**Locust-inspired jumping robot for take-off studies**

**Who needs it, and why**
- Our biomechanics laboratory studies how a locust takes off. It needs a small insect-inspired jumping robot to film from the side.
- The lab's own technicians build and repair it, about 5 a year.

**What it must do**
- Rise at least 0.5 m and land at least 0.3 m ahead.
- Fly without any control, and pitch less than 20° in flight.
- Move its leg in one plane, so that one camera sees it all.
- Be ready to jump within 20 s of pressing the button.
- Stand unaided, at rest and while getting ready, on a bench level within 2°.
- Last 1,000 jumps before overhaul.

**Limits**
- Mass: 50 g at most.
- Standing height: 320 mm at most, to fit the camera's close view.
- Feet or toes: within a 130 mm square rubber launch mat.

**Surroundings**
- Dry indoor laboratory. It lands on a foam pad, at any attitude, and is set back by hand.
- Power comes through light leads from our 3 V bench supply, 1.2 W at most. The supply has an adjustable current limit, a hold-to-run button and a keyed two-pole socket at 2 mm pitch.
- The leads must stay clear of the leg.

**Cost**
- At most €900 a robot, in parts and shop time, with no tooling to write off.

**Maker**
- A university workshop with milling, turning, sheet metal, welding, woodwork, 3D printing and laser cutting. Local firms offer casting, moulding, gear cutting, spring winding, plating and anodising.

# The design

## What a half-metre jump asks

At the 50 g limit, a 0.5 m rise takes 0.05 × 9.81 × 0.5 = 0.245 J. The forward speed adds little. I allow 40% for friction and for the leg's own motion, so the robot must store about 0.4 J.

Take-off needs 3.1 m/s. Over a stroke of some 90 mm that lasts 2 × 0.09 / 3.1 = 58 ms, which means over 4 W. The supply gives 1.2 W, so energy has to be gathered slowly and let go at once.

I take three load cases:
- **Crouch:** 0.38 N m at the crank.
- **Kick:** 17 N at the foot, an estimate.
- **Bad landing, toe first on the pad:** 0.6 N m at the ankle, also an estimate.

## Main choices

| Question | Taken | Alternative | Why it loses |
|---|---|---|---|
| Energy | torsion springs, wound by a gearmotor | motor drives the leg directly | over 4 W needed, 1.2 W allowed |
| Release | step in a cam | latch with its own actuator | another motor like the first costs 4.6 g and more wiring |
| Leg | eight links, one degree of freedom | toes fixed to the shin | the hip would circle the knee, and the push would swing through 58° |
| Motor | in the side plane, with a crown gear | across the body, beside the cam | 33 mm of motor, 29 mm between the walls |

## A leg that needs no control

Body, crank, thigh, middle rod, rear rods, main shin, back shin and foot make eight links with ten pivots: 3 × 7 − 2 × 10 = 1 degree of freedom. One crank angle therefore sets the whole leg. The back shin ties the foot's angle to the thigh.

The thigh is 108.5 mm between pins, the middle rod 100.5 mm and the rear rods 108 mm. The crank swings 96°, and the foot's hub travels an estimated 94 mm against the body.

The rods are 3 mm carbon. The thigh and middle rod use the middle plane, so the rear rod is a pair outside the knee. The main shin starts 6.2 mm to the far side and leans in to the middle at the ankle. It is solid; the other leg rods are tubes with a 2 mm bore.

Three 1.5 mm carbon toes form a tripod, 96 mm long and 112 mm wide.

## Springs: preload instead of peak torque

Four springs of music wire sit on the crank axis.

| Pair | Wire | Rate | Wound | Energy |
|---|---|---|---|---|
| Inner | 0.7 mm | 23.8 N mm/rad | 16° to 112° | 2 × 45 mJ |
| Outer | 1.0 mm | 52.5 N mm/rad | 58° to 154° | 2 × 163 mJ |

Together they hold 0.415 J and peak at 2 × (46.5 + 141) = 375 N mm. Without preload, an outer spring with the same peak would store only ½ × 141 × 1.68 = 118 mJ.

## Cam, crank and gear train

The cam's tip reaches 13.2 mm, but the crank's axis is only 12.6 mm away. A through axle would be hit, so the crank is a fork on two stub axles, with a bridge tying its cheeks.

At the crouch the cam pushes on a 5.2 mm lever: 375 / 5.2 = 72 N. The roller, a 2 × 6 ball bearing, is rated at 99 N static. As it rolls off the rounded tip, the lever shrinks below 3.7 mm and the load passes 99 N, so tip or roller must change.

The springs ask at most 268 × 0.33 = 88 N mm of the cam. The gearbox gives 16 N mm rated, and the crown gear alone (4:1) would give 64 N mm before losses. A spur train adds 2.4:1, so the cam gets 16 × 9.6 × 0.75 = 115 N mm. Two idlers bridge the 50 mm from crown gear to cam.

The acetal teeth carry 88 / 7.2 = 12 N, or about 22 MPa against a yield near 65, in winding. The dropping roller also pushes the cam ahead; what that puts on the teeth has still to be worked out. The spur shaft, with its 10 teeth, and the cam gear are aluminium.

Rubber pads stop the crank at the open leg. The cam's root leaves room for 12° of overrun.

## Making five a year

The cost limit rules out moulds and favours pieces that combine jobs. The frame holds motor neck, bearing seats, gear bosses and spring anchor in one print.

| Pieces | Material | Process | What it asks of the shape |
|---|---|---|---|
| Frame, side, crank, spring drums | PA12 | nylon powder printing | hollows open for the powder; seats reamed |
| Knee block, ankle fitting, foot, crown gear | resin | resin printing | holes and sockets finished in jigs, except on the crown gear |
| Knuckle, cranked end | aluminium 7075-T6 | milled, turned, anodised | a straight shank, which is then turned |
| Rod ends, pins | aluminium 7075-T6 | turned | round forms; flats on the rod ends |
| Cam, cam gear | aluminium 7075-T6 | milled; gear hobbed | corner reliefs in the flatted bores |
| Cam shaft, spur shaft | aluminium 7075-T6 | turned, milled; teeth hobbed | flats open to the shaft's end |
| Idlers, bushes, spacers | acetal | turned; idlers hobbed | round blanks |
| Ankle links | steel S355 | laser-cut, reamed, plated | flat outline |
| Springs | spring steel | coiled | two of each hand |
| Trim mass | brass C360 | turned | can be shortened |
| Stop pads | rubber | laser-cut | flat sheet |

The knuckle is metal because a bad landing puts up to 69 N × 8 mm = 550 N mm into it. That makes 88 MPa in its sleeve, more than printed resin bears.

The main bought parts are the 8 mm, 3 V gearmotor, its brass pinion, ball bearings, carbon rod and tube, 2 mm dowels, E-clips and screws.

## Leads clear of the leg

Two 0.6 mm leads run from the motor to the forward rod. A thread ties them there, which keeps the tether's pull off the solder tags. They then trail to the far side. The plug is keyed, because the cam would jam on its step if it ran backward.

## Putting it together

1. Bond each rod's fittings on a drilled plate, with dowels setting length and parallelism.
2. Lay the crank in the frame, turned 10° past its stop so that the inner springs are nearly slack. The outer ones go on wound to their preload and tied with thread, the far one only after the cam gear.
3. Add cam, shaft, gears and leg, then close the side with three screws.
4. Push in the stop pads, which preloads the inner springs, and cut the threads.
5. Fit the motor, the forward rod and the remaining leg rods.

Clipped pins let the middle rod, the rear rods and the foot come off again; the hip's pin comes out once the side is off. A soft adhesive lets the motor pull out with its pinion.

## Check against the brief

| Target | Verdict |
|---|---|
| Rise 0.5 m | to be tested; 1.0 m without losses, 0.57 to 0.70 m estimated |
| 0.3 m ahead | to be tested; 0.33 to 0.55 m estimated |
| Pitch under 20° | missed as it stands; estimates run from 10° nose down to 70° nose up, or more with stiff toes |
| Leg in one plane | met; all ten pivots run across the body |
| Ready in 20 s | met by calculation; 320° of cam at 22.5°/s takes 14 s |
| Stands within 2° | to be tested; about 2.9° estimated with the leg open, the worst place |
| 1,000 jumps | to be tested, once the cam's tip and roller are put right and the fatigue of crank and gear teeth is worked out |
| Lands on foam at any attitude | not shown; falls on the motor, forward rod and rear toes must be worked out, then tried |
| 50 g | met by estimate; the budget is 36 g, the pieces add up to about 41 g |
| 320 mm high | met; 277 mm over the lead's loop |
| 130 mm square | met; 96 × 112 mm |
| Leads clear of the leg | met on the bench, with the tether laid out to the far side; to be tested in flight |
| 3 V, 1.2 W | met; 1.2 W stalled, 0.42 W estimated in winding |
| €900 | not costed; parts and shop hours must be added up before release |

The trade-offs I accept, and the points that must still change, pitch and charged springs above all (the model still has the kick's uncorrected lean and lacks the strap):
- Pitch depends on the toes' spring and the crouch's depth. The trim mass is cut to suit while filming, but half a gram of brass can't be relied on to correct up to 70°. Before release, the toes' stiffness must be measured and the kick's lean corrected until the pitch stays under 20°, which may cost forward reach or standing margin.
- The cam's tip bears about 780 MPa of contact pressure, close to what the alloy takes, and more as the roller drops. It needs a harder metal, since the 2.5 mm roller leaves little room for a wider face.
- The PA12 crank has the least margin in the drive and creeps if left crouched. Both must be worked out, and the crank thickened if they fall short.
- Cutting the power leaves the springs charged. Before release, the robot needs a removable strap from body to foot that holds the charged leg against a full kick while it is handled, and lets it out slowly once the cam has been run past its step. Its grips on body and foot have still to be worked out, and so has a way to take up slack. If the power is cut halfway, the cam must fold the leg further to reach its step, and the kick would then snatch at a strap gone slack.
- Fired with the foot free, the crank would overrun its 12° and could break. The stop must be made to take that; until then the robot must be fired only from its toes.
- The resin ankle fitting and the foot may crack in a bad landing on the bare bench, so the foam pad is part of the set-up.
- I set the supply to 0.18 A, to spare the gears if the leg is blocked.

design.py (build123d, millimetres) builds the pieces and their assembly, and ends with product, the parts list, where each made piece names the folder of its shop programs. Its other words: bodies: what moves as one, the first standing still; joins: how the copies of a body hold; joints: a tree, each at 0 in the pose drawn; flexible: thin and springy; stops: copies that meet at the end of a range; loops: pins that close a linkage; couples: gears, screws, belts and cables; followers: pushed along until they touch; springs: their two ends; cables: drawn only; order: each copy with the way it comes from, and how far; show: about six seconds of the product at work; in_place: wound, tied or threaded where it sits; yearly: how many are made in a year; spec: the ratings, loads, sizes and flows of such a product; drives: what moves each axis. Part 1 of 2:

FILE: design.py
"""Locust-inspired eight-bar jumping robot, standing on its three toes with its leg open.

Pieces are drawn in side view, in the attitude of flight: x forward, y up, z toward the near side, with the crank axis at the origin.
Set down on its toes, the whole robot leans forward from that attitude by STANCE.
"""

import functools
import math
from collections import namedtuple

from build123d import *


def polar(length, angle):
    return Vector(length * math.cos(math.radians(angle)), length * math.sin(math.radians(angle)))


def heading(way):
    return math.degrees(math.atan2(way.Y, way.X))


def turned(point, angle):
    return Vector(point).rotate(Axis.Z, angle)


# Linkage. The body carries A and B, the crank D and F, the thigh C and K, the knee block G, H and L, the foot M.
THIGH, THIGH_ANGLE = 108.5, 232.6
THIGH_TAIL = 8  # from C to K; it sets how far the foot turns, which keeps the centre of mass over the toes and leans the kick
MIDDLE, MIDDLE_ANGLE = 100.5, 251.6
REAR, REAR_ANGLE = 108, 271
SHIN_TOP, SHIN_ANGLE = Vector(-37.1, -92.8), -64.5
SHIN, SHIN_EYE = 109, Vector(4, -2.4)  # the eye, from the rod's lower end
BACK_SHIN_ANGLE = -61.2
BACK_SHIN_TUBE, BACK_SHIN_EYE = 99.5, Vector(6.5, -2.5)  # the crank in its end lies between the ankle links
END_NECK = 4.5  # from a rod end's pin to its tube
A, B, D, F = Vector(26.5, -19), Vector(0, 0), Vector(-14.5, 0.5), Vector(-37, -3.5)
C = A + polar(THIGH, THIGH_ANGLE)
K = C + polar(THIGH_TAIL, THIGH_ANGLE)
G, H = D + polar(MIDDLE, MIDDLE_ANGLE), F + polar(REAR, REAR_ANGLE)
SHIN_END = SHIN_TOP + polar(SHIN, SHIN_ANGLE)
BACK_SHIN_END = K + polar(END_NECK + BACK_SHIN_TUBE, BACK_SHIN_ANGLE)
L, M = SHIN_END + turned(SHIN_EYE, SHIN_ANGLE), BACK_SHIN_END + turned(BACK_SHIN_EYE, BACK_SHIN_ANGLE)
SWING = 96  # of the crank, from its stop to the crouch

# Pivots
PIN, FREE = 2, 2.03  # a dowel and its reamed hole
SHANK_D, HEAD_D, HEAD_H, HEAD_R = 1.98, 3.2, 0.7, 0.5  # of the headed pins, which slip through fork and eye
CLIP_GROOVE, CLIP_GROOVE_W, CLIP_D, CLIP_T, CLIP_MOUTH, CLIP_END = 1.5, 0.5, 4, 0.4, 1.28, 1.4  # DIN 6799
LEAD_IN = 0.3  # of bores, pins and forks
EYE_D, EYE_W = 4.4, 3
BALL_D, STEM_D = 4.6, 2.9  # a rod end's head and neck, in metal to bear a knock from the side
SIDE_PLAY, END_PLAY = 0.1, 0.2  # at a thrust face that sets a mesh, and at any other
FORK = EYE_W / 2 + END_PLAY  # inner face of a fork, on which the eye runs in grease
TUBE_D, TUBE_BORE = 3, 2
SPIGOT_D, SPIGOT_L = 1.9, 6  # of a rod end, bonded in its tube
BOND = 0.1  # a socket is drilled this much wider than its rod
SLEEVE_D, SLEEVE_FLOOR = 4.4, 1  # round the lower end of the main shin
DOME_AT = 0.6  # the centre of a sleeve's round end, from the socket's floor
SHIN_LANE, REAR_LANE = -6.2, 11  # the main shin's top passes behind the thigh, the rear rods outside both
SHIN_AXIS = (SHIN_END - SHIN_TOP - Vector(0, 0, SHIN_LANE)).normalized()  # it leans in to the middle plane, so that no eye of the ankle is pried

# Gear train, 9.6 to 1: pinion, crown gear on the spur shaft, two idlers, cam gear
MODULE, SPUR_TEETH, FRONT_TEETH, IDLER_TEETH, CAM_TEETH, BACKLASH = 0.6, 10, 37, 30, 24, 0.1
SPUR_SHIFT, SPUR_BACKLASH = 0.3, 0.03
CROWN_MODULE, PINION_TEETH, CROWN_TEETH, PINION_SHIFT = 0.5, 10, 40, 0.3
PRESSURE_ANGLE = 20
CAM_DISTANCE, CAM_ANGLE = 12.6, -29  # low enough for the lobe to stay under the back
TRAIN_ANGLES = (1, 26, 26)  # from each axle to the next, starting at the cam
CAM_AT = polar(CAM_DISTANCE, CAM_ANGLE)
REAR_IDLER_AT = CAM_AT + polar(MODULE * (CAM_TEETH + IDLER_TEETH) / 2, TRAIN_ANGLES[0])
FRONT_IDLER_AT = REAR_IDLER_AT + polar(MODULE * (IDLER_TEETH + FRONT_TEETH) / 2, TRAIN_ANGLES[1])
CROWN_AT = FRONT_IDLER_AT + polar(MODULE * ((FRONT_TEETH + SPUR_TEETH) / 2 + SPUR_SHIFT), TRAIN_ANGLES[2])
GEAR_LANE, GEAR_W, IDLER_W, HUB_D = -5.7, 3.2, 2.6, 4.4  # an idler's hub is as wide as the spur teeth
CAM_GEAR_LANE, CAM_GEAR_W = -5.7, 2.6  # the crank's lever swings over this gear, and clears it at both ends of their end play
IDLER_HOLES, FRONT_HOLES, CAM_GEAR_HOLES = (5, 4.7, 9.5), (5, 6.2, 12), (6, 3.2, 8)  # number, diameter and circle
CROWN_FACE, CROWN_DISC, CROWN_TIP, CROWN_ROOT = (9.6, 11.6), 1.3, 2.25, 3.3  # tips and roots from the motor's axis
CROWN_BACKLASH, CROWN_RIM = 0.12, 0.1
CROWN_HOLES, CROWN_HOLE_D, CROWN_HOLE_CIRCLE = 6, 5, 12.2
CROWN_HUB_END = CROWN_ROOT + CROWN_DISC + END_PLAY  # the pinion pushes this face against the frame, which sets the mesh
CROWN_HUB_D, CROWN_SEAT, SPUR_SHAFT_END = 5, 1, 7.2  # the hub is bonded on a flat of the spur shaft, against that flat's end
CROWN_LEAD_IN, SEAT_LEAD_IN = 0.2, 0.5  # of that hub, and of its seat
PINION_W, PINION_AT = 3, 9  # along the motor's axis, from the crown gear's axle
SHAFT_D, SHAFT_FLAT, SHAFT_SHOULDER, SHAFT_END = 3, 1, 11.4, 13.8  # the cam shaft's flats from its axis, its ends from the middle
SLIP, PRINT_SLIP = 0.04, 0.1  # a bonded hub's bore is this much wider than its shaft, if cut and if printed
BEARING_D, BEARING_W, BEARING_RACE, FLANGE_D, FLANGE_W = 5, 2.3, 3.1, 6.1, 0.6  # F682ZZ
SEAT_D = 5.03  # reamed for a bonded bearing or a pressed bush
CAM_SEAT = SHAFT_SHOULDER + END_PLAY + FLANGE_W
DRILL_POINT = 118

# Cam and follower
LEVER, LEVER_ANGLE, LEVER_EYE_R, LEVER_CHEEK = 7, -41, 2.3, 3.7  # the far cheek is thin, to pass the cam gear
ROLLER_AT = polar(LEVER, LEVER_ANGLE)
ROLLER_D, ROLLER_W, LAND_D = 6, 2.5, 3  # MR62ZZ, 99 N static; only the lands touch its inner ring
CAM_W, CAM_TIP_R = 2.2, 1.5
OVERRUN = 12  # degrees of crank past its stop, for which the pads give and the cam's root leaves the roller free
ROOT_R = 3.3  # of the cam, behind its step
RISE_FROM, RISE_TO, DWELL_TO, CAM_ARCS = -7, 320, 352, 12  # degrees of cam; the dwell holds the crouch
CAM_HOLES = ((polar(9.9, 106), 3), (polar(7.1, 68), 6.8), (polar(5.6, 1), 5.2), (polar(4.1, -58), 2.7))  # they lighten the lobe
SHAFT_LAND = (CAM_GEAR_LANE + CAM_GEAR_W / 2, -CAM_W / 2)  # between the shaft's flats; it is the shoulder of gear and cam
FLAT_ANGLE, RELIEF_D = 86, 1.2  # the shaft's flat faces the lobe; its corners are relieved for the cutter

# Crank and springs
ARM_DEPTH, CRANK_TIP_D, CRANK_TIP_W = 6.5, 4.6, 7
CHEEK, CRANK_HUB_R, SLOT_END, SLOT_R = 5.3, 4.3, -18.8, 1.6  # outer face, hub and root of the fork
BRIDGE_R, BRIDGE_W, BRIDGE_ANGLES = 6.5, 3, (197, 260)  # the cam sweeps over the crank's axis, so the cheeks are tied just outside its reach
BRIDGE_END = Vector(-9.8, 1.2)  # and from there across the arm
ARM_ROWS = ((-19, 0, 2 * CHEEK, ARM_DEPTH, 0.8), (-24, 0, 7, ARM_DEPTH, 1.6),
            (-31, -0.3, 5.2, 6, 2), (-36.8, -3.4, 5, 4.2, 1.2))  # x, y, width, depth, corner
ARM_CORE_AT, ARM_CORE = Vector(-25.5, 1.6), (10, 2.4)  # the middle of its floor, its length and width
ARBOR_D, ARBOR_END, ARBOR_ROOT_R = 6.6, 14.4, 0.6
DRUM_D, DRUM_BORE, DRUM_WALL, DRUM_AT, DRUM_L = 10, 6.8, 0.8, 9.1, 5.8  # it follows the inner spring on to the arbor, and carries the outer one
BUSH_D, BUSH_BORE = 5.07, 3.1  # plain and short, so that it takes the stop's blows, and lets its stub lean at the crouch
WING_R, WING_END = 1.4, 12.6  # a wing on each cheek takes the springs' moving legs in front, and a stop pad below
WING_CORNERS = (Vector(-8, 0.4), Vector(-10.6, 1.8), Vector(-10.8, 0.4))
WING_STEP, WING_STEP_CORNER = 8.8, Vector(-9.9, 0.4)  # from there on its front stands back for the outer spring
# Two springs of music wire on each arbor. The moving leg lies in its lane and bears on a corner of the wing.
# The fixed leg hooks into a prong
Spring = namedtuple("Spring", "wire radius pitch coils preload lane corner moving_leg angle fixed_leg hook prong")
INNER = Spring(wire=0.7, radius=4, pitch=0.75, coils=4, preload=16, lane=5.7, corner=WING_CORNERS[0], moving_leg=7.5, angle=82, fixed_leg=9, hook=36, prong=7.5)
OUTER = Spring(wire=1, radius=6, pitch=1.05, coils=5, preload=58, lane=9.6, corner=WING_CORNERS[1], moving_leg=8.2, angle=104, fixed_leg=11, hook=47, prong=5)
HOOK_R = 2
PEG_D, PEG_L, PEG_DOWN = 2.6, 2.6, 10  # the inner legs bear on the tail bar, and each outer one on a peg of its wall
SLACK = 10
PAD_L, PAD_W, PAD_T, PAD_X, PAD_LANE = 5, 6.4, 5, -10, 9  # Shore A 55; a jump squeezes them by 30%
BAR_TOP = WING_CORNERS[0].Y - WING_R - PAD_T

# Body: two walls, each a plate at the springs and a truss of round struts at the gears. Corners are x, y and radius.
WALL = 1.2
SHOULDER_R, WALL_EDGE = 2, 0.8  # of the plate's outline and of its windows
ROOT = 0.2  # ribs, pegs and the tail bar run this far into their wall
PLATE_ROOM, PLATE_TAPER = 13, 6  # half the clear width at the plates' front edge, and the angle at which it widens toward the springs
REAR_ROOM, BAR_END = ARBOR_END + END_PLAY + FLANGE_W, 16.1  # the seats of the crank's bushes and of the tail bar, from the middle
OUTLINE = ((-16.5, -5.5, 3.1), (-6.5, 1.3, 5), (-3.3, 6.5, 3.5), (9.5, 9, 5), (16.5, 5.8, 8), (22, 4.8, 6), (34, 8, 3),
           (34, -26, 3), (21.5, -20.8, 4), (-6, -13.9, 10))
LUGS = ((-3.6, 3, 1), (-2.5, 11, 2.2), (3, 11, 2), (4.5, 7.5, 0.8), (7, 12.5, 0.9), (10.5, 6.5, 2), (9.5, 3, 1))
LUG_T, LUG_EDGE = 1, 0.4
WINDOW_R = 0.8
WINDOWS = (((0.5, -6), (5, -6.3), (7, -11), (1.5, -9)),
           ((13.5, 0), (22, 0.3), (22, -14.5), (15, -9.5), (15.4, -5)))
EYELETS, EYELET_D = ((0.3, 8.3), (26, 2.5), (41, 10.5)), 1.4
RIBS, RIB_T, RIB_H = (((1.5, -12.6), (24, -18.5)), ((4, 6.8), (12, 3), (24, 2))), 0.8, 2.4  # on the plate's inner side
SEAT_PAD, SEAT_PAD_T = ((Vector(10.5, 2), 2.5), (CAM_AT, 3.4), (Vector(11.5, -12.4), 2.8)), 1.2  # it ties the cam's bearing seat to both ribs
RING_D, RING_L, RING_EDGE = 8.4, 2.4, 0.5  # round the crank's bush, which ends flush with it
BUSH_L = FLANGE_W + RING_L
TRUSS_X, TRUSS_ROOM, TRUSS_TAPER = 25.4, 11.4, 4.5  # where plate and truss meet, half the clear width there, and the angle at which it narrows
TRUSS_RISE, TRUSS_SKIN = 0.4, 0.8  # the struts' centres lie so far outside that room; they are hollow, and open toward it
NAPE, KEEL, BROW = Vector(TRUSS_X, 2.8), Vector(28, -21.6), Vector(62.6, 26)
CHORD_R, CHORD_BEND, NODE_R, CROWN_NODE_R = 3.1, 9, 3.5, 2.7
BACK = (NAPE, Vector(34.3, 5.8), Vector(53, 23), BROW)
BELLY = (KEEL, Vector(41.5, -8.8), Vector(59.5, -2.2), Vector(68.3, 7), Vector(66.5, 21.5), BROW)
STRUTS = ((NAPE, Vector(TRUSS_X + 0.6, -20.5), 2.1), (Vector(32.7, 5), Vector(32.5, -17.3), 2.7), (Vector(32.7, -1.6), Vector(53, -2.2), 1.9),
          (Vector(39, 10), Vector(49, -3.3), 2), (Vector(51, -4), CROWN_AT, 1.8), (Vector(52, 21.5), CROWN_AT, 1.9), (Vector(64.6, 23), CROWN_AT, 2))  # ends and radius
POSTS, POST_DS = (Vector(39.8, -10.5), BROW), (3.8, 4.6)  # the upper one carries the forward rod
BOSS_D, SEAT_BOSS_D, SEAT_DEEP, VENT_D = 4.2, 7.2, 2.2, 1.4
ROLLER_PIN_L, HIP_PIN_L, IDLER_AXLE_L = 8, 12, 8  # dowels; each stops on the floor of its hole
STUB_D, STUB_L = 3, 14  # of carbon rod, chamfered, and bonded deep in the crank's arbors
AXLE_END, STUB_AT = -9.4, REAR_ROOM + RING_L - STUB_L
CLEAR, LEVER_SWEEP = 0.6, (SWING + 4, SWING - 13, SWING - 30)  # round the cam, and round the crank's lever at these swings
TAIL_BAR = ((PAD_X - PAD_L / 2, BAR_TOP), (PAD_X - PAD_L / 2, -8.2), (-8.4, -11))  # its outer corners
TAIL_SCREW, TENON_D, TENON_L, TENON_BOSS_D = Vector(-9, -8), 3.4, 1.2, 5.4  # a round tenon seats the bar in the far wall
SCREW_D, SCREW_L, SCREW_HEAD_D, SCREW_HEAD_H = 1.6, 6, 3, 1.33  # thread-forming
SCREW_CLEAR, SCREW_WELL_D, PILOT_D, PILOT_DEEP = 2, 3.6, 1.35, 5.5  # ISO 273 coarse, since the dowels locate the wall
POST_STEP = 0.4  # a post ends on a pad that stands so far inside the far truss
SADDLE_ENDS, SADDLE_T = (-1.7, 5.2), 1.8  # the centres of its round ends, from the rear idler's axle


def room(at):
    """Half the clear width between the trusses."""
    return TRUSS_ROOM - (at.X - TRUSS_X) * math.tan(math.radians(TRUSS_TAPER))


def plate_room(at):
    """Half the clear width between the plates."""
    return PLATE_ROOM + (TRUSS_X - at.X) * math.tan(math.radians(PLATE_TAPER))


SCREWS = ((TAIL_SCREW, BAR_END + TENON_L), *[(post, room(post) - POST_STEP) for post in POSTS])  # each with the face that it clamps

# Motor and neck, along the motor's axis from the crown gear's axle
MOTOR_ANGLE, MOTOR_D, CAN_L, CAN_CRIMP = 124, 8, 17, 5.5
MOTOR_FACE, GEARBOX_L = 15, 16
OUTPUT_FLAT, OUTPUT_NOSE_D, OUTPUT_NOSE_L, OUTPUT_DEEP = 0.6, 4, 1, 4
TAG_PITCH, TAG_L = 4, 0.8
NECK_ROWS = ((13.5, 8.6, 20.5), (16, 9.6, 19.5), (19, 10, 12.2), (22, 9.8, 10), (24.5, 9.8, 9.6))  # distance, depth, width
NECK_D, NECK_EDGE, NECK_FROM, NECK_TO = 11.5, 0.8, 23, 34.5
NECK_RELIEF_D, NECK_RELIEF = 9.7, (24.8, 33)  # a pocket round the motor, which bears on a land at each end
NECK_PASS = 6.8  # the pinion passes the motor's shoulder
BACKING_W, BACKING_T = 3, 2.4  # of the lug behind the crown gear's rim
WEB_T, WEB_R = 2.6, 1.6
PROP_ROOT, PROP_ANGLE, PROP_D, PROP_L = Vector(61.6, 28.1), -40.5, 2, 92  # the forward rod
PROP_SOCKET, PROP_SOCKET_D = 6.5, 4.2  # it lies between the trusses, inside the brow

# Knee and foot
# A landing on the front toe sizes the knuckle and the ankle links. The robot is fired only standing on its toes, and lands on a foam pad.
KNUCKLE_W, KNUCKLE_SLEEVE, KNUCKLE_SLEEVE_D, KNUCKLE_FLOOR = 6, 11.5, 4.4, 2.5  # its socket is three diameters deep
KNUCKLE_R, KNUCKLE_TAIL_R, KNUCKLE_SLOT_END = 2.3, 1.9, -2.2
KNUCKLE_SHOULDER, KNUCKLE_BLEND = 2, 1.2  # from C, and the radius at the sleeve's root
KNEE_IN, KNEE_OUT = KNUCKLE_W / 2 + END_PLAY, CHEEK  # knee and crank take the same pin
KNEE_RADII, KNEE_LOBE = (3.5, 3.4, 4.3), polar(1, MIDDLE_ANGLE)  # round G, C and the ring, and the first one's centre from G
KNEE_RING, KNEE_RING_D, KNEE_RING_CORNER = Vector(0.2, -2.8), 5.8, 0.5  # the open ring at the bottom: its centre from H, and its window
KNEE_BRIDGE_D = 4.8  # the bridge ties the cheeks at H
KNEE_POCKET, KNEE_LAND_R = 0.8, 2.8  # the cheeks are thinned from inside, but for a land from C to the bridge
KNEE_GUSSET_T, KNEE_GUSSET_R = 3.2, 2  # between the far cheek and its web, which pass on the shin's whole moment
KNEE_GUSSET_FOOT = ((-1.5, 3.5), (2.3, 10.5))  # its lower corners, from C; the knuckle passes under them
KNEE_WEB_T, KNEE_WEB_R, KNEE_WEB_FOOT_R, KNEE_WEB_REACH = 4.8, 2, 2.9, (5, 2)  # its corners lie so far down the shin
SHIN_SOCKET, SHIN_SOCKET_D, SHIN_FLOOR, SHIN_SOCKET_EDGE = 9, 5.2, 1.6, 1.8  # three diameters deep, behind the rear rods; the shin is solid, to bear that short grip
ANKLE_SOCKET, ANKLE_NECK_R = 5, 1.7
CRANKED_BEND, CRANKED_BLEND = 2.2, 2.6  # the back shin's end bends toward its eye so far from the tube
REAR_BOSS = REAR_LANE - FORK
LINK_W, LINK_BLEND = 3.4, 2  # of the two ankle links, and where they swell to an eye
LINK_T = 1.21  # they are of steel sheet, to be so slim and bear a landing, and they give the foot the mass that checks the pitch in flight
LINK_WAIST, LINK_ROOT_D = Vector(-0.8, 8.5), 5.4  # from the hub; each link's root lies in a slot of the hub
HUB = Vector(6.5, -223.2)
HUB_ROWS = ((-4.8, 1.2, 5, 6), (-3.6, 1.9, 8.6, 9.4), (-1.2, 2.4, 10.6, 11.4), (1.8, 2, 9.6, 10.6), (4.8, 1.2, 7.2, 7.6),
            (7.6, 0.6, 5.2, 5.2), (10, 0.3, 4, 4), (12, 0.2, 3.2, 3.2))  # x, y, depth, width
# The centre of mass stays inside the three toe tips from the open leg to the crouch.
TOE_D, TOE_ANGLE, TOE_L, TOE_TAIL = 1.5, 1, 74, 11
HEEL_ANGLE = 212
HEEL_L, HEEL_ROOT, HEEL_SOCKET, HEEL_RADII = 62.5, 3.5, 14, (2.3, 1.6)
HEEL_SPLAY = 57  # the toes are a tripod: the far rear toe lies behind the near one
TRIM_AT, TRIM_D, TRIM_L, TRIM_FLOOR = Vector(-0.6, 3.6), 3, 9, 4  # from the hub; it pins the links in the hub, and is cut to suit the pitch in flight
LEG_GRIP, ANKLE_GRIP = 2 * CHEEK, 2 * (FORK + LINK_T)  # under the heads of the pins at C, D and G, and of those at L and M
SPACER_AT = CRANK_TIP_W / 2 + END_PLAY
SPACER_L = REAR_LANE - EYE_W / 2 - SPACER_AT
REAR_CLIP_AT = REAR_LANE + EYE_W / 2
REAR_PIN_L = 2 * (REAR_CLIP_AT + CLIP_END)

# Leads, as x, y, z
LEAD_D, SHRINK_D, SHRINK_BORE, SHRINK_L = 0.6, 1.6, 0.8, 10
TIE_AT, TIE_REACH, THREAD_D = PROP_ROOT + polar(15.2, PROP_ANGLE), 1.1, 0.3  # the tie takes the tether's pull off the solder tags
TIED = [TIE_AT + polar(side * 0.45, PROP_ANGLE + 90) + Vector(0, 0, 1.4) for side in (-1, 1)]
SPLICES = ((Vector(36.8, 45.3, -5.2), -11), (Vector(47.6, 43, -5.2), -18), (Vector(51.7, 39.3, 1), -27))  # start and angle of each shrink sleeve
SLEEVED = [[start + polar(share * SHRINK_L, angle) for share in (0.02, 0.5, 0.98)] for start, angle in SPLICES]
PLUS_ROUTE = ((34.5, 52.8, 0), (40, 51, 0), (46.5, 53.3, 0.5), (49.3, 49.5, 1), (50, 43, 1), *SLEEVED[2], (67.5, 31, 1.5), TIED[0],
              (72, 7, 0), (59.5, -16, -4), (45, -38, -11), (30.5, -65, -22))
MINUS_ROUTE = ((26.5, 48.3, 0), (23.5, 44.5, 0), (20.5, 41.8, -2.5), (23.5, 42.8, -5.2), (30, 45.3, -5.4), *SLEEVED[0], *SLEEVED[1], (65, 36, -2),
               (71, 28.5, 1), TIED[1], (73.7, 6.5, 0), (65.5, -16, -6), (56, -38, -14), (42.5, -66.5, -25))
PLUS_TRAIL = ((-0.5, -117.5, -42), (-34.5, -146, -50), (-80.5, -187, -53), (-111, -215, -53), (-131, -245, -53), (-165, -270, -53))  # slack, down to the bench
MINUS_TRAIL = ((2.5, -118.5, -44), (-34.5, -147, -52), (-81, -190, -55), (-113, -218, -55), (-160, -251, -55), (-192, -274, -55))
PLUG_SIZE, PLUG_PITCH, PLUG_X = (6.8, 5.8, 4.5), 2, -275  # JST PH housing at the end of the tether
PLUG_LANE = -54  # the tether is laid out to the far side, clear of the leg


def heel_way(side):
    return polar(math.cos(math.radians(HEEL_SPLAY)), HEEL_ANGLE) + Vector(0, 0, side * math.sin(math.radians(HEEL_SPLAY)))


TOE_TIP, HEEL_TIP = HUB + polar(TOE_L - TOE_TAIL, TOE_ANGLE), HUB + heel_way(1) * (HEEL_ROOT + HEEL_L)
STANCE = heading(TOE_TIP - HEEL_TIP)
HEIGHT = TOE_D / 2 * math.cos(math.radians(STANCE - TOE_ANGLE)) - turned(TOE_TIP, -STANCE).Y
SIDE = Plane(origin=(0, 0, HEIGHT), x_dir=Vector(1, 0, 0).rotate(Axis.Y, STANCE), z_dir=(0, -1, 0))
TRUSS_PLANE = Plane.XY.rotated((0, TRUSS_TAPER, 0)).moved(Pos(0, 0, room(B)))  # the inner face of the near truss
PLATE_PLANE = Plane(Location((0, 0, plate_room(B)), (0, PLATE_TAPER, 0)))  # and of the near plate
MOTOR_PLANE = Plane(origin=CROWN_AT, x_dir=(0, 0, -1), z_dir=polar(-1, MOTOR_ANGLE))  # z runs the way the shaft points
THROUGH = 40  # a cut that passes the whole piece
SIDES = (1, -1)  # near and far
LOW = (Align.CENTER, Align.CENTER, Align.MIN)
HIGH = (Align.CENTER, Align.CENTER, Align.MAX)


def lift(point, z):
    return Vector(point) + Vector(0, 0, z)


def rounded(corners):
    """A face from corners (x, y, radius)."""
    with BuildSketch() as face:
        Polygon(*[c[:2] for c in corners], align=None)
        for x, y, radius in corners:
            fillet(face.vertices().sort_by_distance((x, y, 0))[0], radius)
    return face.sketch


def link_face(*circles):
    """Circles (centre, radius), each joined to the next by their common tangents."""
    with BuildSketch() as face:
        for (a, ra), (b, rb) in zip(circles, circles[1:]):
            along, spread = heading(b - a), math.degrees(math.acos((ra - rb) / (b - a).length))
            Polygon(a + polar(ra, along - spread), b + polar(rb, along - spread), b + polar(rb, along + spread), a + polar(ra, along + spread), align=None)
        for centre, radius in circles:
            with Locations(centre):
                Circle(radius)
    return face.sketch


def hull(*circles):
    """Circles (centre, radius) in order round a face, which fills the room between them."""
    with BuildSketch() as face:
        Polygon(*[centre for centre, _ in circles], align=None)
        add(link_face(*circles, circles[0]))
    return face.sketch


def kinks(face):
    """Where the outline of a face has a kink."""
    edges = face.outer_wire().order_edges()
    return [face.vertices().sort_by_distance(a @ 1)[0] for a, b in zip(edges, edges[1:] + edges[:1]) if (a % 1).get_angle(b % 0) > 1]


def flatted(diameter, flat, angle=0):
    """A circle with a flat, which faces the angle."""
    with BuildSketch() as face:
        Circle(diameter / 2)
        with Locations(polar(flat + diameter / 2, angle)):
            Rectangle(diameter, diameter, rotation=angle, mode=Mode.SUBTRACT)
    return face.sketch


def bore(at, diameter, z0, z1, mouths=(True, True)):
    """A hole along z, with a lead-in at each open end."""
    r, (z0, z1), mouths = diameter / 2, sorted((z0, z1)), mouths if z0 < z1 else mouths[::-1]
    low = [(r + LEAD_IN, z0), (r, z0 + LEAD_IN)] if mouths[0] else [(r, z0)]
    high = [(r, z1 - LEAD_IN), (r + LEAD_IN, z1)] if mouths[1] else [(r, z1)]
    with BuildPart() as hole:
        with BuildSketch(Plane(origin=at, x_dir=(1, 0, 0), z_dir=(0, -1, 0))):
            Polygon((0, z0), *low, *high, (0, z1), align=None)
        revolve(axis=Axis(at, (0, 0, 1)))
    return hole.part


def blind(at, diameter, mouth, floor):
    """A reamed hole along z that ends in the drill's point."""
    with BuildPart() as hole:
        add(bore(at, diameter, mouth, floor, (True, False)))
        with Locations(Plane(lift(at, floor), z_dir=(0, 0, floor - mouth))):
            Cone(diameter / 2, 0, drill_point(diameter), align=LOW)
    return hole.part


def socket(plane, rod, depth):
    """The seat of a bonded rod, from its floor on the plane to its mouth."""
    with BuildPart() as seat:
        add(bore(B, rod + BOND, 0, depth, (False, True)))
        Cone(0, (rod + BOND) / 2, drill_point(rod + BOND), align=HIGH)
    return plane.location * seat.part


def domed_sleeve(plane, diameter, depth):
    """The wall round a socket, with a round end behind its floor."""
    with BuildPart() as sleeve:
        Cylinder(diameter / 2, depth - DOME_AT, align=LOW)
        Sphere(diameter / 2)
    return plane.offset(DOME_AT).location * sleeve.part


def drill_point(diameter):
    return diameter / 2 / math.tan(math.radians(DRILL_POINT / 2))


def tooth_angle(module, teeth, shift, radius, backlash=0):
    """Half the angle that an involute tooth takes up at a radius."""
    alpha, pitch = math.radians(PRESSURE_ANGLE), module * teeth / 2
    local = math.acos(min(pitch * math.cos(alpha) / radius, 1))
    thick = module * (math.pi / 2 + 2 * shift * math.tan(alpha)) - backlash
    return math.degrees(thick / (2 * pitch) + math.tan(alpha) - alpha - math.tan(local) + local)


def gear_face(module, teeth, shift=0, backlash=BACKLASH):
    """An involute spur gear with a tooth on +x."""
    pitch = module * teeth / 2
    root, tip = pitch + module * (shift - 1.25), pitch + module * (shift + 1)
    base = max(pitch * math.cos(math.radians(PRESSURE_ANGLE)), root)
    flank = [(r, tooth_angle(module, teeth, shift, r, backlash)) for r in (base, (base + tip) / 2, tip)]
    step, foot = 360 / teeth, flank[0][1]
    with BuildSketch() as face:
        with BuildLine():
            for at in (k * step for k in range(teeth)):
                for hand in (-1, 1):
                    ThreePointArc(*[polar(r, at + hand * half) for r, half in flank])
                    if base > root:
                        Line(polar(root, at + hand * foot), polar(base, at + hand * foot))
                CenterArc((0, 0), tip, at - flank[2][1], 2 * flank[2][1])
                CenterArc((0, 0), root, at + foot, step - 2 * foot)
        make_face()
    return face.sketch


def meshed(turn, teeth, toward, mate_teeth):
    """How a gear is turned that meshes with one turned so, and lies at the angle toward from it."""
    return toward + 180 + (180 - (turn - toward) * teeth) / mate_teeth


# ---------------------------------------------------------------- body


def on_truss(at):
    """The centre of a strut that passes this point of the side view."""
    return lift(at, room(at) + TRUSS_RISE)


def truss(inset):
    """Back and belly chords, their nodes and the struts between them, all made thinner by inset."""
    with BuildPart() as solid:
        for corners in (BACK, BELLY):
            with BuildLine() as path:
                FilletPolyline(*map(on_truss, corners), radius=CHORD_BEND)
            with BuildSketch(Plane(path.line @ 0, z_dir=path.line % 0)):
                Circle(CHORD_R - inset)
            sweep()
        for at, radius in ((NAPE, NODE_R), (KEEL, NODE_R), (BROW, NODE_R), (CROWN_AT, CROWN_NODE_R)):
            with Locations(on_truss(at)):
                Sphere(radius - inset)
        for start, end, radius in STRUTS:
            way = on_truss(end) - on_truss(start)
            with Locations(Plane(on_truss(start), x_dir=-TRUSS_PLANE.z_dir, z_dir=way)):
                Cylinder(radius - inset, way.length, align=LOW)
    return solid.part


@functools.cache
def lattice():
    """The near wall: a round-shouldered plate with two windows, and the truss in front of it."""
    with BuildPart() as plate:  # drawn flat, on its inner face
        with BuildSketch(Plane.XY.offset(WALL)):
            add(rounded(OUTLINE))
        extrude(amount=-2 * SHOULDER_R)
        fillet(plate.edges().group_by(Axis.Z)[-1], SHOULDER_R)
        split(bisect_by=Plane.XY)
        for window in WINDOWS:
            extrude(rounded([(*corner, WINDOW_R) for corner in window]), THROUGH, both=True, mode=Mode.SUBTRACT)
        fillet([edge for rim in plate.faces().sort_by(Axis.Z)[-1].inner_wires() for edge in rim.edges()], WALL_EDGE)
        split(bisect_by=Plane.YZ.offset(TRUSS_X), keep=Keep.BOTTOM)
        with BuildSketch(Plane.XY.offset(ROOT)):
            for line in RIBS:
                add(link_face(*[(Vector(point), RIB_T / 2) for point in line]))
        extrude(amount=-RIB_H)
        with BuildSketch(Plane.XY.offset(ROOT)):
            add(link_face(*SEAT_PAD))
        extrude(amount=-SEAT_PAD_T - ROOT)
        with BuildSketch():  # two lugs over the crank bearing
            add(rounded(LUGS))
        lugs = extrude(amount=LUG_T, mode=Mode.PRIVATE)
        add(lugs.fillet(LUG_EDGE, lugs.edges().group_by(Axis.Z)[-1]))
    with BuildPart() as hollow:  # the struts stay solid under the bosses and posts
        add(truss(TRUSS_SKIN))
        with Locations(A, REAR_IDLER_AT, FRONT_IDLER_AT, CROWN_AT):
            Cylinder(BOSS_D / 2, THROUGH, mode=Mode.SUBTRACT)
        with Locations(*POSTS):
            Cylinder(SCREW_WELL_D / 2 + TRUSS_SKIN, THROUGH, mode=Mode.SUBTRACT)
    with BuildPart() as wall:
        add(truss(0))
        split(bisect_by=TRUSS_PLANE)
        add(PLATE_PLANE.location * plate.part)
        with Locations((0, 0, REAR_ROOM)):  # a ring round the bearing
            ring = Cylinder(RING_D / 2, RING_L, align=LOW, mode=Mode.PRIVATE)
        add(ring.fillet(RING_EDGE, ring.edges().group_by(Axis.Z)[-1]))
        add(hollow.part, mode=Mode.SUBTRACT)
        with Locations(*EYELETS):
            Hole(EYELET_D / 2)
    return wall.part


def pin_seats(side):
    """Hip, idlers and spur shaft: place, the face of the boss, and the floor of its hole.

    The idlers' axles are bonded in the near wall, and locate the far one. Each gear runs between two bosses."""
    hip = (A, side * FORK, side * (HIP_PIN_L / 2 + END_PLAY))
    if side < 0:
        return hip, *[(at, GEAR_LANE - GEAR_W / 2 - SIDE_PLAY, AXLE_END - 2 * END_PLAY) for at in (REAR_IDLER_AT, FRONT_IDLER_AT, CROWN_AT)]
    return (hip, *[(at, GEAR_LANE + GEAR_W / 2 + END_PLAY, AXLE_END + IDLER_AXLE_L) for at in (REAR_IDLER_AT, FRONT_IDLER_AT)],
            (CROWN_AT, CROWN_HUB_END + SIDE_PLAY, SPUR_SHAFT_END + 2 * END_PLAY))


def spring_seat(coil, down, behind=0):
    """A point behind a spring's fixed leg, so far down that leg."""
    return polar(coil.radius + coil.wire / 2 + behind, coil.angle + 90) - polar(down, coil.angle)


def wall_part(side):
    """A wall with its bosses and seats; side is 1 for the near one and -1 for the far one."""
    with BuildPart() as wall:
        add(lattice() if side > 0 else lattice().mirror(Plane.XY))
        for at, face, floor in pin_seats(side):
            with BuildSketch(Plane.XY.offset(face)):
                with Locations(at):
                    Circle(BOSS_D / 2)
            extrude(amount=side * on_truss(at).Z - face)
            add(blind(at, FREE, face, floor), mode=Mode.SUBTRACT)
        add(bore(B, SEAT_D, side * REAR_ROOM, side * (REAR_ROOM + RING_L), (True, False)), mode=Mode.SUBTRACT)
        with BuildSketch(Plane.XY.offset(side * CAM_SEAT)):  # blind seat of the cam shaft's bearing
            with Locations(CAM_AT):
                Circle(SEAT_BOSS_D / 2)
        extrude(amount=side * (plate_room(CAM_AT) + WALL / 2 - CAM_SEAT))
        add(blind(CAM_AT, SEAT_D, side * CAM_SEAT, side * (CAM_SEAT + SEAT_DEEP)), mode=Mode.SUBTRACT)
        peg = spring_seat(OUTER, PEG_DOWN, PEG_D / 2)
        with BuildSketch(Plane.XY.offset(side * (plate_room(peg) + ROOT))):  # the outer spring's peg
            with Locations(peg):
                Circle(PEG_D / 2)
        extrude(amount=-side * (PEG_L + ROOT))
        with Locations(A, CAM_AT, CROWN_AT):
            Hole(VENT_D / 2)
    return wall.part


def neck():
    """A collar for the motor, on a root that flares out to both trusses."""
    with BuildPart() as part:
        for distance, depth, width in NECK_ROWS:
            with BuildSketch(MOTOR_PLANE.offset(-distance)):
                Ellipse(width / 2, depth / 2)
        loft()
        split(bisect_by=Plane.XY.offset(-room(BROW)))
        with Locations(MOTOR_PLANE.offset(-NECK_TO)):
            collar = Cylinder(NECK_D / 2, NECK_TO - NECK_FROM, align=LOW, mode=Mode.PRIVATE)
        add(collar.fillet(NECK_EDGE, collar.edges().filter_by(GeomType.CIRCLE)))
    return part.part


def make_body_frame():
    seat_top = (spring_seat(INNER, 0).Y - BAR_TOP) / math.sin(math.radians(INNER.angle))
    with BuildPart() as frame:
        add(wall_part(1))
        with BuildSketch(Plane.XY.offset(-BAR_END)):  # tail bar: anchors the inner springs and carries the stop pads
            Polygon(*TAIL_BAR, spring_seat(INNER, INNER.fixed_leg), spring_seat(INNER, seat_top), align=None)
            Circle(BRIDGE_R + BRIDGE_W / 2 + 2 * END_PLAY, mode=Mode.SUBTRACT)  # the crank's bridge slides in past it
        add(extrude(amount=THROUGH, mode=Mode.PRIVATE).split(PLATE_PLANE.offset(ROOT), Keep.BOTTOM))
        with Locations(lift(TAIL_SCREW, -BAR_END)):
            Cylinder(TENON_D / 2, TENON_L, align=HIGH)
        with BuildSketch():  # room for the cam, and for the roller's lever at the crouch
            add(link_face(*[(turned(ROLLER_AT, -swing), LEVER_EYE_R + CLEAR) for swing in LEVER_SWEEP]))
        extrude(amount=CHEEK + CLEAR, both=True, mode=Mode.SUBTRACT)
        with BuildSketch():
            add(link_face(*[(turned(ROLLER_AT, -swing), ROLLER_D / 2 + CLEAR) for swing in LEVER_SWEEP]))
            with Locations(CAM_AT):
                Circle(cam_point(RISE_TO)[0].length + CLEAR)
        extrude(amount=ROLLER_W / 2 + CLEAR, both=True, mode=Mode.SUBTRACT)
        for (post, face), diameter in zip(SCREWS[1:], POST_DS):
            with Locations(lift(post, -face)):
                Cylinder(diameter / 2, face + on_truss(post).Z, align=LOW)
        add(neck())
        with BuildSketch(Plane.XY.offset(CROWN_ROOT + CROWN_DISC + SIDE_PLAY)):  # a greased lug on the neck holds the crown's rim to the pinion
            add(link_face(*[(CROWN_AT + polar(reach, MOTOR_ANGLE), BACKING_W / 2) for reach in (CROWN_FACE[1], NECK_ROWS[0][0] + ROOT)]))
        extrude(amount=BACKING_T)
        throat = CROWN_AT + turned((NECK_ROWS[1][0], -NECK_ROWS[1][1] / 2), MOTOR_ANGLE)
        with BuildSketch():  # web from the neck to the upper post and the socket of the forward rod
            add(hull(*[(at, WEB_R) for at in (throat, PROP_ROOT + polar(PROP_SOCKET - 2 * WEB_R, PROP_ANGLE), PROP_ROOT + polar(DOME_AT, PROP_ANGLE))]))
        extrude(amount=WEB_T / 2, both=True)
        prop = Plane(PROP_ROOT, z_dir=polar(1, PROP_ANGLE))
        add(domed_sleeve(prop, PROP_SOCKET_D, PROP_SOCKET))
        add(socket(prop, PROP_D, PROP_SOCKET), mode=Mode.SUBTRACT)
        add(MOTOR_PLANE.location * bore(B, MOTOR_D + BOND, -NECK_TO, -MOTOR_FACE, (True, False)), mode=Mode.SUBTRACT)
        with Locations(MOTOR_PLANE.offset(-NECK_RELIEF[1])):
            relief = Cylinder(NECK_RELIEF_D / 2, NECK_RELIEF[1] - NECK_RELIEF[0], align=LOW, mode=Mode.PRIVATE)
        add(relief.chamfer((NECK_RELIEF_D - MOTOR_D) / 2, None, relief.edges().filter_by(GeomType.CIRCLE)), mode=Mode.SUBTRACT)
        add(MOTOR_PLANE.location * bore(B, NECK_PASS, -MOTOR_FACE, -NECK_ROWS[0][0], (False, False)), mode=Mode.SUBTRACT)
        for at, face in SCREWS:
            add(bore(at, PILOT_D, -face, PILOT_DEEP - face, (True, False)), mode=Mode.SUBTRACT)
    return frame.part


def make_body_side():
    with BuildPart() as side:
        add(wall_part(-1))
        with BuildSketch(Plane.XY.offset(-on_truss(REAR_IDLER_AT).Z - ROOT)):  # a saddle ties the rear idler's boss to both upright struts
            add(link_face(*[(REAR_IDLER_AT + Vector(reach, 0), BOSS_D / 2 + ROOT) for reach in SADDLE_ENDS]))
        extrude(amount=SADDLE_T)
        for (post, face), diameter in zip(SCREWS[1:], POST_DS):  # a pad for each post, and a well for its screw's head
            with Locations(lift(post, -face)):
                Cylinder(diameter / 2, POST_STEP + TRUSS_RISE, align=HIGH)
            with Locations(lift(post, -face - WALL)):
                Cylinder(SCREW_WELL_D / 2, THROUGH, align=HIGH, mode=Mode.SUBTRACT)
        with Locations(lift(TAIL_SCREW, -BAR_END)):
            Cylinder(TENON_BOSS_D / 2, TENON_L + WALL, align=HIGH)
        add(bore(TAIL_SCREW, TENON_D + PRINT_SLIP, -BAR_END, -BAR_END - TENON_L, (True, False)), mode=Mode.SUBTRACT)
        with Locations(*[at for at, _ in SCREWS]):
            Hole(SCREW_CLEAR / 2)
    return side.part


def make_stop_pad():
    with BuildPart() as pad:
        with BuildSketch():
            RectangleRounded(PAD_L, PAD_W, 0.5)
        extrude(amount=PAD_T)
    return pad.part


# ---------------------------------------------------------------- drive


def lightening(holes):
    """The centres of a ring of holes, with their diameter."""
    count, diameter, circle = holes
    return [(polar(circle / 2, 360 * k / count), diameter) for k in range(count)]


def make_cam_gear():
    with BuildPart() as gear:
        extrude(gear_face(MODULE, CAM_TEETH), CAM_GEAR_W / 2, both=True)
        extrude(flatted(SHAFT_D + SLIP, SHAFT_FLAT + SLIP / 2), CAM_GEAR_W, both=True, mode=Mode.SUBTRACT)
        with Locations(*bore_reliefs(0)):
            Hole(RELIEF_D / 2)
        for at, diameter in lightening(CAM_GEAR_HOLES):
            with Locations(at):
                Hole(diameter / 2)
    return gear.part


def idler(teeth, holes):
    with BuildPart() as gear:
        extrude(gear_face(MODULE, teeth), IDLER_W / 2, both=True)
        Cylinder(HUB_D / 2, GEAR_W)
        Hole(FREE / 2)
        for at, diameter in lightening(holes):
            with Locations(at):
                Hole(diameter / 2)
    return gear.part


def make_idler():
    return idler(IDLER_TEETH, IDLER_HOLES)


def make_front_idler():
    return idler(FRONT_TEETH, FRONT_HOLES)

def make_spur_shaft():
    """The spur teeth are cut on the crown gear's shaft, whose journals run greased in the walls."""
    with BuildPart() as shaft:
        with Locations((0, 0, AXLE_END)):
            Cylinder(SHANK_D / 2, SPUR_SHAFT_END - AXLE_END, align=LOW)
        chamfer(shaft.edges().filter_by(GeomType.CIRCLE), LEAD_IN)
        with Locations((0, 0, GEAR_LANE)):
            Cylinder(SHAFT_D / 2, CROWN_ROOT + CROWN_DISC - SEAT_LEAD_IN - GEAR_LANE, align=LOW)
        with Locations((0, 0, CROWN_ROOT + CROWN_DISC)):
            Cone(SHAFT_D / 2, SHANK_D / 2, SEAT_LEAD_IN, align=HIGH)
        with Locations((SHAFT_FLAT, 0, CROWN_SEAT)):
            Box(SHAFT_D, SHAFT_D, THROUGH, align=(Align.MIN, Align.CENTER, Align.MIN), mode=Mode.SUBTRACT)
        with BuildSketch(Plane.XY.offset(GEAR_LANE)):
            add(gear_face(MODULE, SPUR_TEETH, SPUR_SHIFT, SPUR_BACKLASH))
        extrude(amount=GEAR_W / 2, both=True)
    return shaft.part


def make_pinion():
    with BuildPart() as pinion:
        extrude(gear_face(CROWN_MODULE, PINION_TEETH, PINION_SHIFT), PINION_W)
        extrude(flatted(PIN + SLIP, OUTPUT_FLAT + SLIP / 2), PINION_W, mode=Mode.SUBTRACT)
    return pinion.part


def crown_section(radius):
    """A crown tooth's section: at each radius it is the rack that rolls on the pinion."""
    rolling = radius * PINION_TEETH / CROWN_TEETH
    alpha = math.acos(CROWN_MODULE * PINION_TEETH / 2 * math.cos(math.radians(PRESSURE_ANGLE)) / rolling)
    half = rolling * math.radians(180 / PINION_TEETH - tooth_angle(CROWN_MODULE, PINION_TEETH, PINION_SHIFT, rolling)) - CROWN_BACKLASH / 2
    tip, root = (half + (depth - rolling) * math.tan(alpha) for depth in (CROWN_TIP, CROWN_ROOT))
    with BuildSketch(Plane.YZ.offset(radius)) as section:
        Polygon((-tip, CROWN_TIP), (tip, CROWN_TIP), (root, CROWN_ROOT), (-root, CROWN_ROOT), align=None)
    return section.sketch


def make_crown_gear():
    with BuildPart() as tooth:
        loft([crown_section(radius) for radius in CROWN_FACE], ruled=True)
    with BuildPart() as crown:
        with Locations((0, 0, CROWN_ROOT)):
            Cylinder(CROWN_FACE[1] + CROWN_RIM, CROWN_DISC, align=LOW)
        with PolarLocations(CROWN_HOLE_CIRCLE / 2, CROWN_HOLES):
            Hole(CROWN_HOLE_D / 2)
        with PolarLocations(0, CROWN_TEETH):
            add(tooth.part)
        with Locations((0, 0, CROWN_HUB_END)):
            Cylinder(CROWN_HUB_D / 2, CROWN_HUB_END - CROWN_SEAT, align=HIGH)
        extrude(flatted(SHAFT_D + PRINT_SLIP, SHAFT_FLAT + PRINT_SLIP / 2), CROWN_HUB_END, mode=Mode.SUBTRACT)
        chamfer(crown.faces().sort_by(Axis.Z)[0].inner_wires()[0].edges(), CROWN_LEAD_IN)
    return crown.part


def crank_swing(turn):
    """The rise slows as the springs stiffen, which keeps the motor's torque nearly even."""
    share = (turn - RISE_FROM) / (RISE_TO - RISE_FROM)
    return (SWING + OVERRUN) * share * (3 - share) / 2 - OVERRUN


def roller_centre(turn, swing):
    """As seen from the cam."""
    return turned(turned(ROLLER_AT, -swing) - CAM_AT, turn)


def cam_point(turn):
    """Where the roller touches the cam when that has turned so far, and the way out of the cam there."""
    before, centre, after = (roller_centre(angle, crank_swing(angle)) for angle in (turn - 0.01, turn, turn + 0.01))
    out = turned((after - before).normalized(), -90)
    return centre - out * ROLLER_D / 2, out


def cam_face():
    """A spiral of arcs and a dwell; behind the tip, an undercut step runs down into a round root."""
    points = [cam_point(RISE_FROM + (RISE_TO - RISE_FROM) * k / (2 * CAM_ARCS))[0] for k in range(2 * CAM_ARCS + 1)]
    top, root = points[-1], points[0] + cam_point(RISE_FROM)[1] * ROOT_R
    tip = turned(top, DWELL_TO - RISE_TO)
    corner = root + polar(ROOT_R, heading(tip - root) - math.degrees(math.acos(ROOT_R / (tip - root).length)))
    with BuildSketch() as face:
        with BuildLine():
            for k in range(0, 2 * CAM_ARCS, 2):
                ThreePointArc(*points[k:k + 3])
            ThreePointArc(top, turned(top, (DWELL_TO - RISE_TO) / 2), tip)
            Line(tip, corner)
            TangentArc(corner, points[0], tangent=corner - tip)
        make_face()
        fillet(face.vertices().sort_by_distance(tip)[0], CAM_TIP_R)
    return face.sketch


def bore_reliefs(angle):
    """Centres of the reliefs in both corners of a milled bore, whose flat faces the angle."""
    radius, flat = (SHAFT_D + SLIP) / 2, SHAFT_FLAT + SLIP / 2
    half = math.degrees(math.acos(flat / radius))
    return [polar(radius, angle + hand * half) - polar(RELIEF_D / 2 - SIDE_PLAY, angle + hand * half / 2) for hand in (-1, 1)]


def make_cam():
    with BuildPart() as cam:
        extrude(cam_face(), CAM_W / 2, both=True)
        for at, diameter in CAM_HOLES:
            with Locations(at):
                Hole(diameter / 2)
        extrude(flatted(SHAFT_D + SLIP, SHAFT_FLAT + SLIP / 2, FLAT_ANGLE), CAM_W, both=True, mode=Mode.SUBTRACT)
        with Locations(*bore_reliefs(FLAT_ANGLE)):
            Hole(RELIEF_D / 2)
    return cam.part


def make_cam_shaft():
    with BuildPart() as shaft:
        Cylinder(SHAFT_D / 2, 2 * SHAFT_SHOULDER)
        Cylinder(PIN / 2, 2 * SHAFT_END)
        chamfer(shaft.edges().group_by(Axis.Z)[0] + shaft.edges().group_by(Axis.Z)[-1], LEAD_IN)
        for z, align in zip(SHAFT_LAND, (Align.MAX, Align.MIN)):
            with Locations((SHAFT_FLAT, 0, z)):
                Box(SHAFT_D, SHAFT_D, THROUGH, align=(Align.MIN, Align.CENTER, align), mode=Mode.SUBTRACT)
    return shaft.part


def make_crank_bush():
    with BuildPart() as bush:
        Cylinder(BUSH_D / 2, BUSH_L, align=LOW)
        chamfer(bush.edges().group_by(Axis.Z)[-1], LEAD_IN)
        Cylinder(FLANGE_D / 2, FLANGE_W, align=LOW)
        Hole(BUSH_BORE / 2)
    return bush.part


def make_crank():
    with BuildPart() as crank:
        bridge_start, bridge_end = (polar(BRIDGE_R, angle) for angle in BRIDGE_ANGLES)
        with BuildSketch(Plane.XY.offset(-LEVER_CHEEK)):  # the roller's lever
            add(hull((B, CRANK_HUB_R), (bridge_end, BRIDGE_W / 3), (ROLLER_AT, LEVER_EYE_R)))
        extrude(amount=LEVER_CHEEK + CHEEK)
        with BuildSketch():
            add(hull((B, CRANK_HUB_R), *[(polar(BRIDGE_R, angle), BRIDGE_W / 3) for angle in range(*BRIDGE_ANGLES, 25)], (bridge_end, BRIDGE_W / 3)))
        extrude(amount=CHEEK, both=True)
        with BuildSketch(Plane.YZ):
            RectangleRounded(ARM_DEPTH, 2 * CHEEK, ARM_ROWS[0][4])
        extrude(amount=ARM_ROWS[0][0])
        for x, y, width, depth, corner in ARM_ROWS:
            with BuildSketch(Plane.YZ.offset(x)):
                with Locations((y, 0)):
                    RectangleRounded(depth, width, corner)
        loft(ruled=True)
        with BuildSketch(Plane(ARM_CORE_AT, x_dir=(1, 0, 0), z_dir=(0, -1, 0))):  # the arm is cored from below
            SlotOverall(*ARM_CORE)
        extrude(amount=ARM_DEPTH, mode=Mode.SUBTRACT)
        with Locations(F):
            Cylinder(CRANK_TIP_D / 2, CRANK_TIP_W)
        Cylinder(ARBOR_D / 2, 2 * ARBOR_END)
        rims = crank.edges().filter_by(GeomType.CIRCLE).filter_by(lambda edge: math.isclose(edge.radius, ARBOR_D / 2))
        fillet(rims.sort_by(Axis.Z)[1:-1], ARBOR_ROOT_R)
        chamfer(crank.edges().group_by(Axis.Z)[0] + crank.edges().group_by(Axis.Z)[-1], LEAD_IN)
        for front, end in ((WING_CORNERS[0], WING_STEP), (WING_STEP_CORNER, WING_END)):
            extrude(hull(*[(at, WING_R) for at in (front, *WING_CORNERS[1:])]), end, both=True)
        with BuildSketch(Plane.XZ):  # the cam and the middle rod run between the cheeks
            with Locations((SLOT_END, 0)):
                RectangleRounded(THROUGH, 2 * FORK, SLOT_R, align=(Align.MIN, Align.CENTER))
        extrude(amount=THROUGH, both=True, mode=Mode.SUBTRACT)
        with BuildSketch():
            SlotArc(Edge.make_circle(BRIDGE_R, Plane.XY, *BRIDGE_ANGLES), BRIDGE_W)
            add(link_face((bridge_start, BRIDGE_W / 2 - SIDE_PLAY), (BRIDGE_END, BRIDGE_W / 2)))
        extrude(amount=CHEEK, both=True)
        with Locations(ROLLER_AT):
            Cylinder(LAND_D / 2, 2 * FORK)
            Box(LAND_D + CLEAR, LAND_D + CLEAR, ROLLER_W + 2 * END_PLAY, mode=Mode.SUBTRACT)
        add(blind(ROLLER_AT, FREE, -LEVER_CHEEK, ROLLER_PIN_L - LEVER_CHEEK), mode=Mode.SUBTRACT)
        with Locations(ROLLER_AT):
            Hole(VENT_D / 2)
        for at, face in ((D, CHEEK), (F, CRANK_TIP_W / 2)):
            add(bore(at, FREE, -face, face), mode=Mode.SUBTRACT)
        for side in SIDES:
            add(socket(Plane(lift(B, side * STUB_AT), z_dir=(0, 0, side)), STUB_D, ARBOR_END - STUB_AT), mode=Mode.SUBTRACT)
    return crank.part


def make_spring_drum():
    """A thin rim, on a land at each end."""
    with BuildPart() as drum:
        with Locations((0, 0, DRUM_L / 2)):
            Cylinder(DRUM_D / 2, DRUM_L)
            chamfer(drum.edges().filter_by(GeomType.CIRCLE), LEAD_IN)
            Cylinder(DRUM_D / 2 - DRUM_WALL, DRUM_L - 2 * DRUM_WALL, mode=Mode.SUBTRACT)
        add(bore(B, DRUM_BORE, 0, DRUM_L, (False, False)), mode=Mode.SUBTRACT)
    return drum.part


def moving_angle(coil):
    """Of the leg that lies on the wing."""
    return heading(coil.corner) - math.degrees(math.asin((coil.radius + coil.wire / 2 + WING_R) / coil.corner.length))


def coil_angle(coil):
    return 360 * coil.coils + coil.angle - moving_angle(coil)


def spring_path(side, coil):
    """The wire from the tip of the moving leg, on z = 0, to the tip of the prong; the coil climbs toward side."""
    up, wound = moving_angle(coil), coil_angle(coil)
    start, rise = polar(coil.radius, up + 90), side * coil.pitch * wound / 360
    end, down = lift(polar(coil.radius, coil.angle + 90), rise), coil.angle + 180
    hook = end + polar(coil.fixed_leg, down)
    centre = hook + polar(HOOK_R, down - 90)
    prong = centre + polar(HOOK_R, down + 90 - coil.hook)
    steps = 16 * coil.coils
    helix = [lift(polar(coil.radius, up + 90 + wound * k / steps), rise * k / steps) for k in range(steps + 1)]
    return Wire([Edge.make_line(start + polar(coil.moving_leg, up), start),
                 Edge.make_spline(helix, [polar(-1, up), polar(1, down)], scale=False),
                 Edge.make_line(end, hook),
                 Edge.make_three_point_arc(hook, centre + polar(HOOK_R, down + 90 - coil.hook / 2), prong),
                 Edge.make_line(prong, prong + polar(coil.prong, down - coil.hook))])


def spring(side, coil):
    path = spring_path(side, coil)
    with BuildPart() as wire:
        with BuildSketch(Plane(path @ 0, z_dir=path % 0)):
            Circle(coil.wire / 2)
        sweep(path=path)
    return wire.part


def make_near_spring():
    return spring(1, INNER)


def make_far_spring():
    return spring(-1, INNER)


def make_near_outer_spring():
    return spring(1, OUTER)


def make_far_outer_spring():
    return spring(-1, OUTER)


# ---------------------------------------------------------------- leg


def make_rod_end():
    """The spigot runs along +x from the origin, which is the end of its tube."""
    eye = Vector(-END_NECK, 0)
    with BuildPart() as end:
        with Locations(Plane.YZ):
            Cylinder(SPIGOT_D / 2, SPIGOT_L, align=LOW)
            chamfer(end.edges().group_by(Axis.X)[-1], LEAD_IN)
            Cylinder(STEM_D / 2, END_NECK, align=HIGH)
        with Locations(eye):
            Sphere(BALL_D / 2)
        Box(THROUGH, THROUGH, EYE_W, mode=Mode.INTERSECT)
        add(bore(eye, FREE, -EYE_W / 2, EYE_W / 2), mode=Mode.SUBTRACT)
    return end.part


def make_ankle_fitting():
    """The lower end of the main shin at the origin, the rod toward -x; the eye runs between the ankle links."""
    shin = Plane(B, z_dir=turned(-SHIN_AXIS, -SHIN_ANGLE))
    with BuildPart() as fitting:
        extrude(link_face((Vector(SLEEVE_FLOOR / 2, 0), ANKLE_NECK_R), (SHIN_EYE, EYE_D / 2)), EYE_W / 2, both=True)
        add(domed_sleeve(shin.offset(-DOME_AT), SLEEVE_D, ANKLE_SOCKET + DOME_AT))
        add(socket(shin, TUBE_D, ANKLE_SOCKET), mode=Mode.SUBTRACT)
        add(bore(SHIN_EYE, FREE, -EYE_W / 2, EYE_W / 2), mode=Mode.SUBTRACT)
    return fitting.part


def cranked_face(end=SPIGOT_L):
    """In side view: the eye, its neck, and a straight shank that reaches back to the end."""
    bend = Vector(CRANKED_BEND, 0)
    with BuildSketch() as face:
        add(link_face((bend, EYE_W / 2), (BACK_SHIN_EYE, EYE_D / 2)))
        with Locations(bend):
            Rectangle(CRANKED_BEND + end, EYE_W, align=(Align.MAX, Align.CENTER))
        fillet(face.vertices().filter_by_position(Axis.X, 0, CRANKED_BEND).sort_by(Axis.Y)[0], CRANKED_BLEND)
    return face.sketch


def make_cranked_end():
    """The lower end of the back shin's tube at the origin; the spigot runs up the tube along -x, and the eye lies off its axis."""
    with BuildPart() as end:
        extrude(cranked_face(), EYE_W / 2, both=True)
        with BuildSketch():  # the spigot is turned
            Polygon((0, SPIGOT_D / 2), (LEAD_IN - SPIGOT_L, SPIGOT_D / 2), (-SPIGOT_L, SPIGOT_D / 2 - LEAD_IN), (-SPIGOT_L, EYE_D), (0, EYE_D), align=None)
        revolve(axis=Axis.X, mode=Mode.SUBTRACT)
        add(bore(BACK_SHIN_EYE, FREE, -EYE_W / 2, EYE_W / 2), mode=Mode.SUBTRACT)
    return end.part


def knuckle_face(end=KNUCKLE_SLEEVE):
    """In side view: a tapered tail, and a straight shank that reaches to the end."""
    with BuildSketch() as face:
        add(link_face((Vector(-THIGH_TAIL, 0), KNUCKLE_TAIL_R), (B, KNUCKLE_R)))
        Rectangle(end, 2 * KNUCKLE_R, align=(Align.MIN, Align.CENTER))
    return face.sketch


def make_knuckle():
    """The end of the thigh: C at the origin, the tube along +x, the fork for K behind. It is of metal, since it bears the foot's whole moment."""
    tail, sleeve = Vector(-THIGH_TAIL, 0), KNUCKLE_SLEEVE_D / 2
    with BuildPart() as knuckle:
        extrude(knuckle_face(), KNUCKLE_W / 2, both=True)
        with BuildSketch() as waste:  # the sleeve is turned
            with Locations((KNUCKLE_SHOULDER, sleeve)):
                Rectangle(THROUGH, THROUGH, align=(Align.MIN, Align.MIN))
            fillet(waste.vertices().sort_by_distance((KNUCKLE_SHOULDER, sleeve, 0))[0], KNUCKLE_BLEND)
        revolve(axis=Axis.X, mode=Mode.SUBTRACT)
        with BuildSketch(Plane.XZ):
            with Locations((KNUCKLE_SLOT_END, 0)):
                SlotOverall(THROUGH, 2 * FORK, align=(Align.MAX, Align.CENTER))
        extrude(amount=THROUGH, both=True, mode=Mode.SUBTRACT)
        add(socket(Plane.YZ.offset(KNUCKLE_FLOOR), TUBE_D, KNUCKLE_SLEEVE - KNUCKLE_FLOOR), mode=Mode.SUBTRACT)
        for at in (B, tail):
            add(bore(at, FREE, -KNUCKLE_W / 2, KNUCKLE_W / 2), mode=Mode.SUBTRACT)
    return knuckle.part
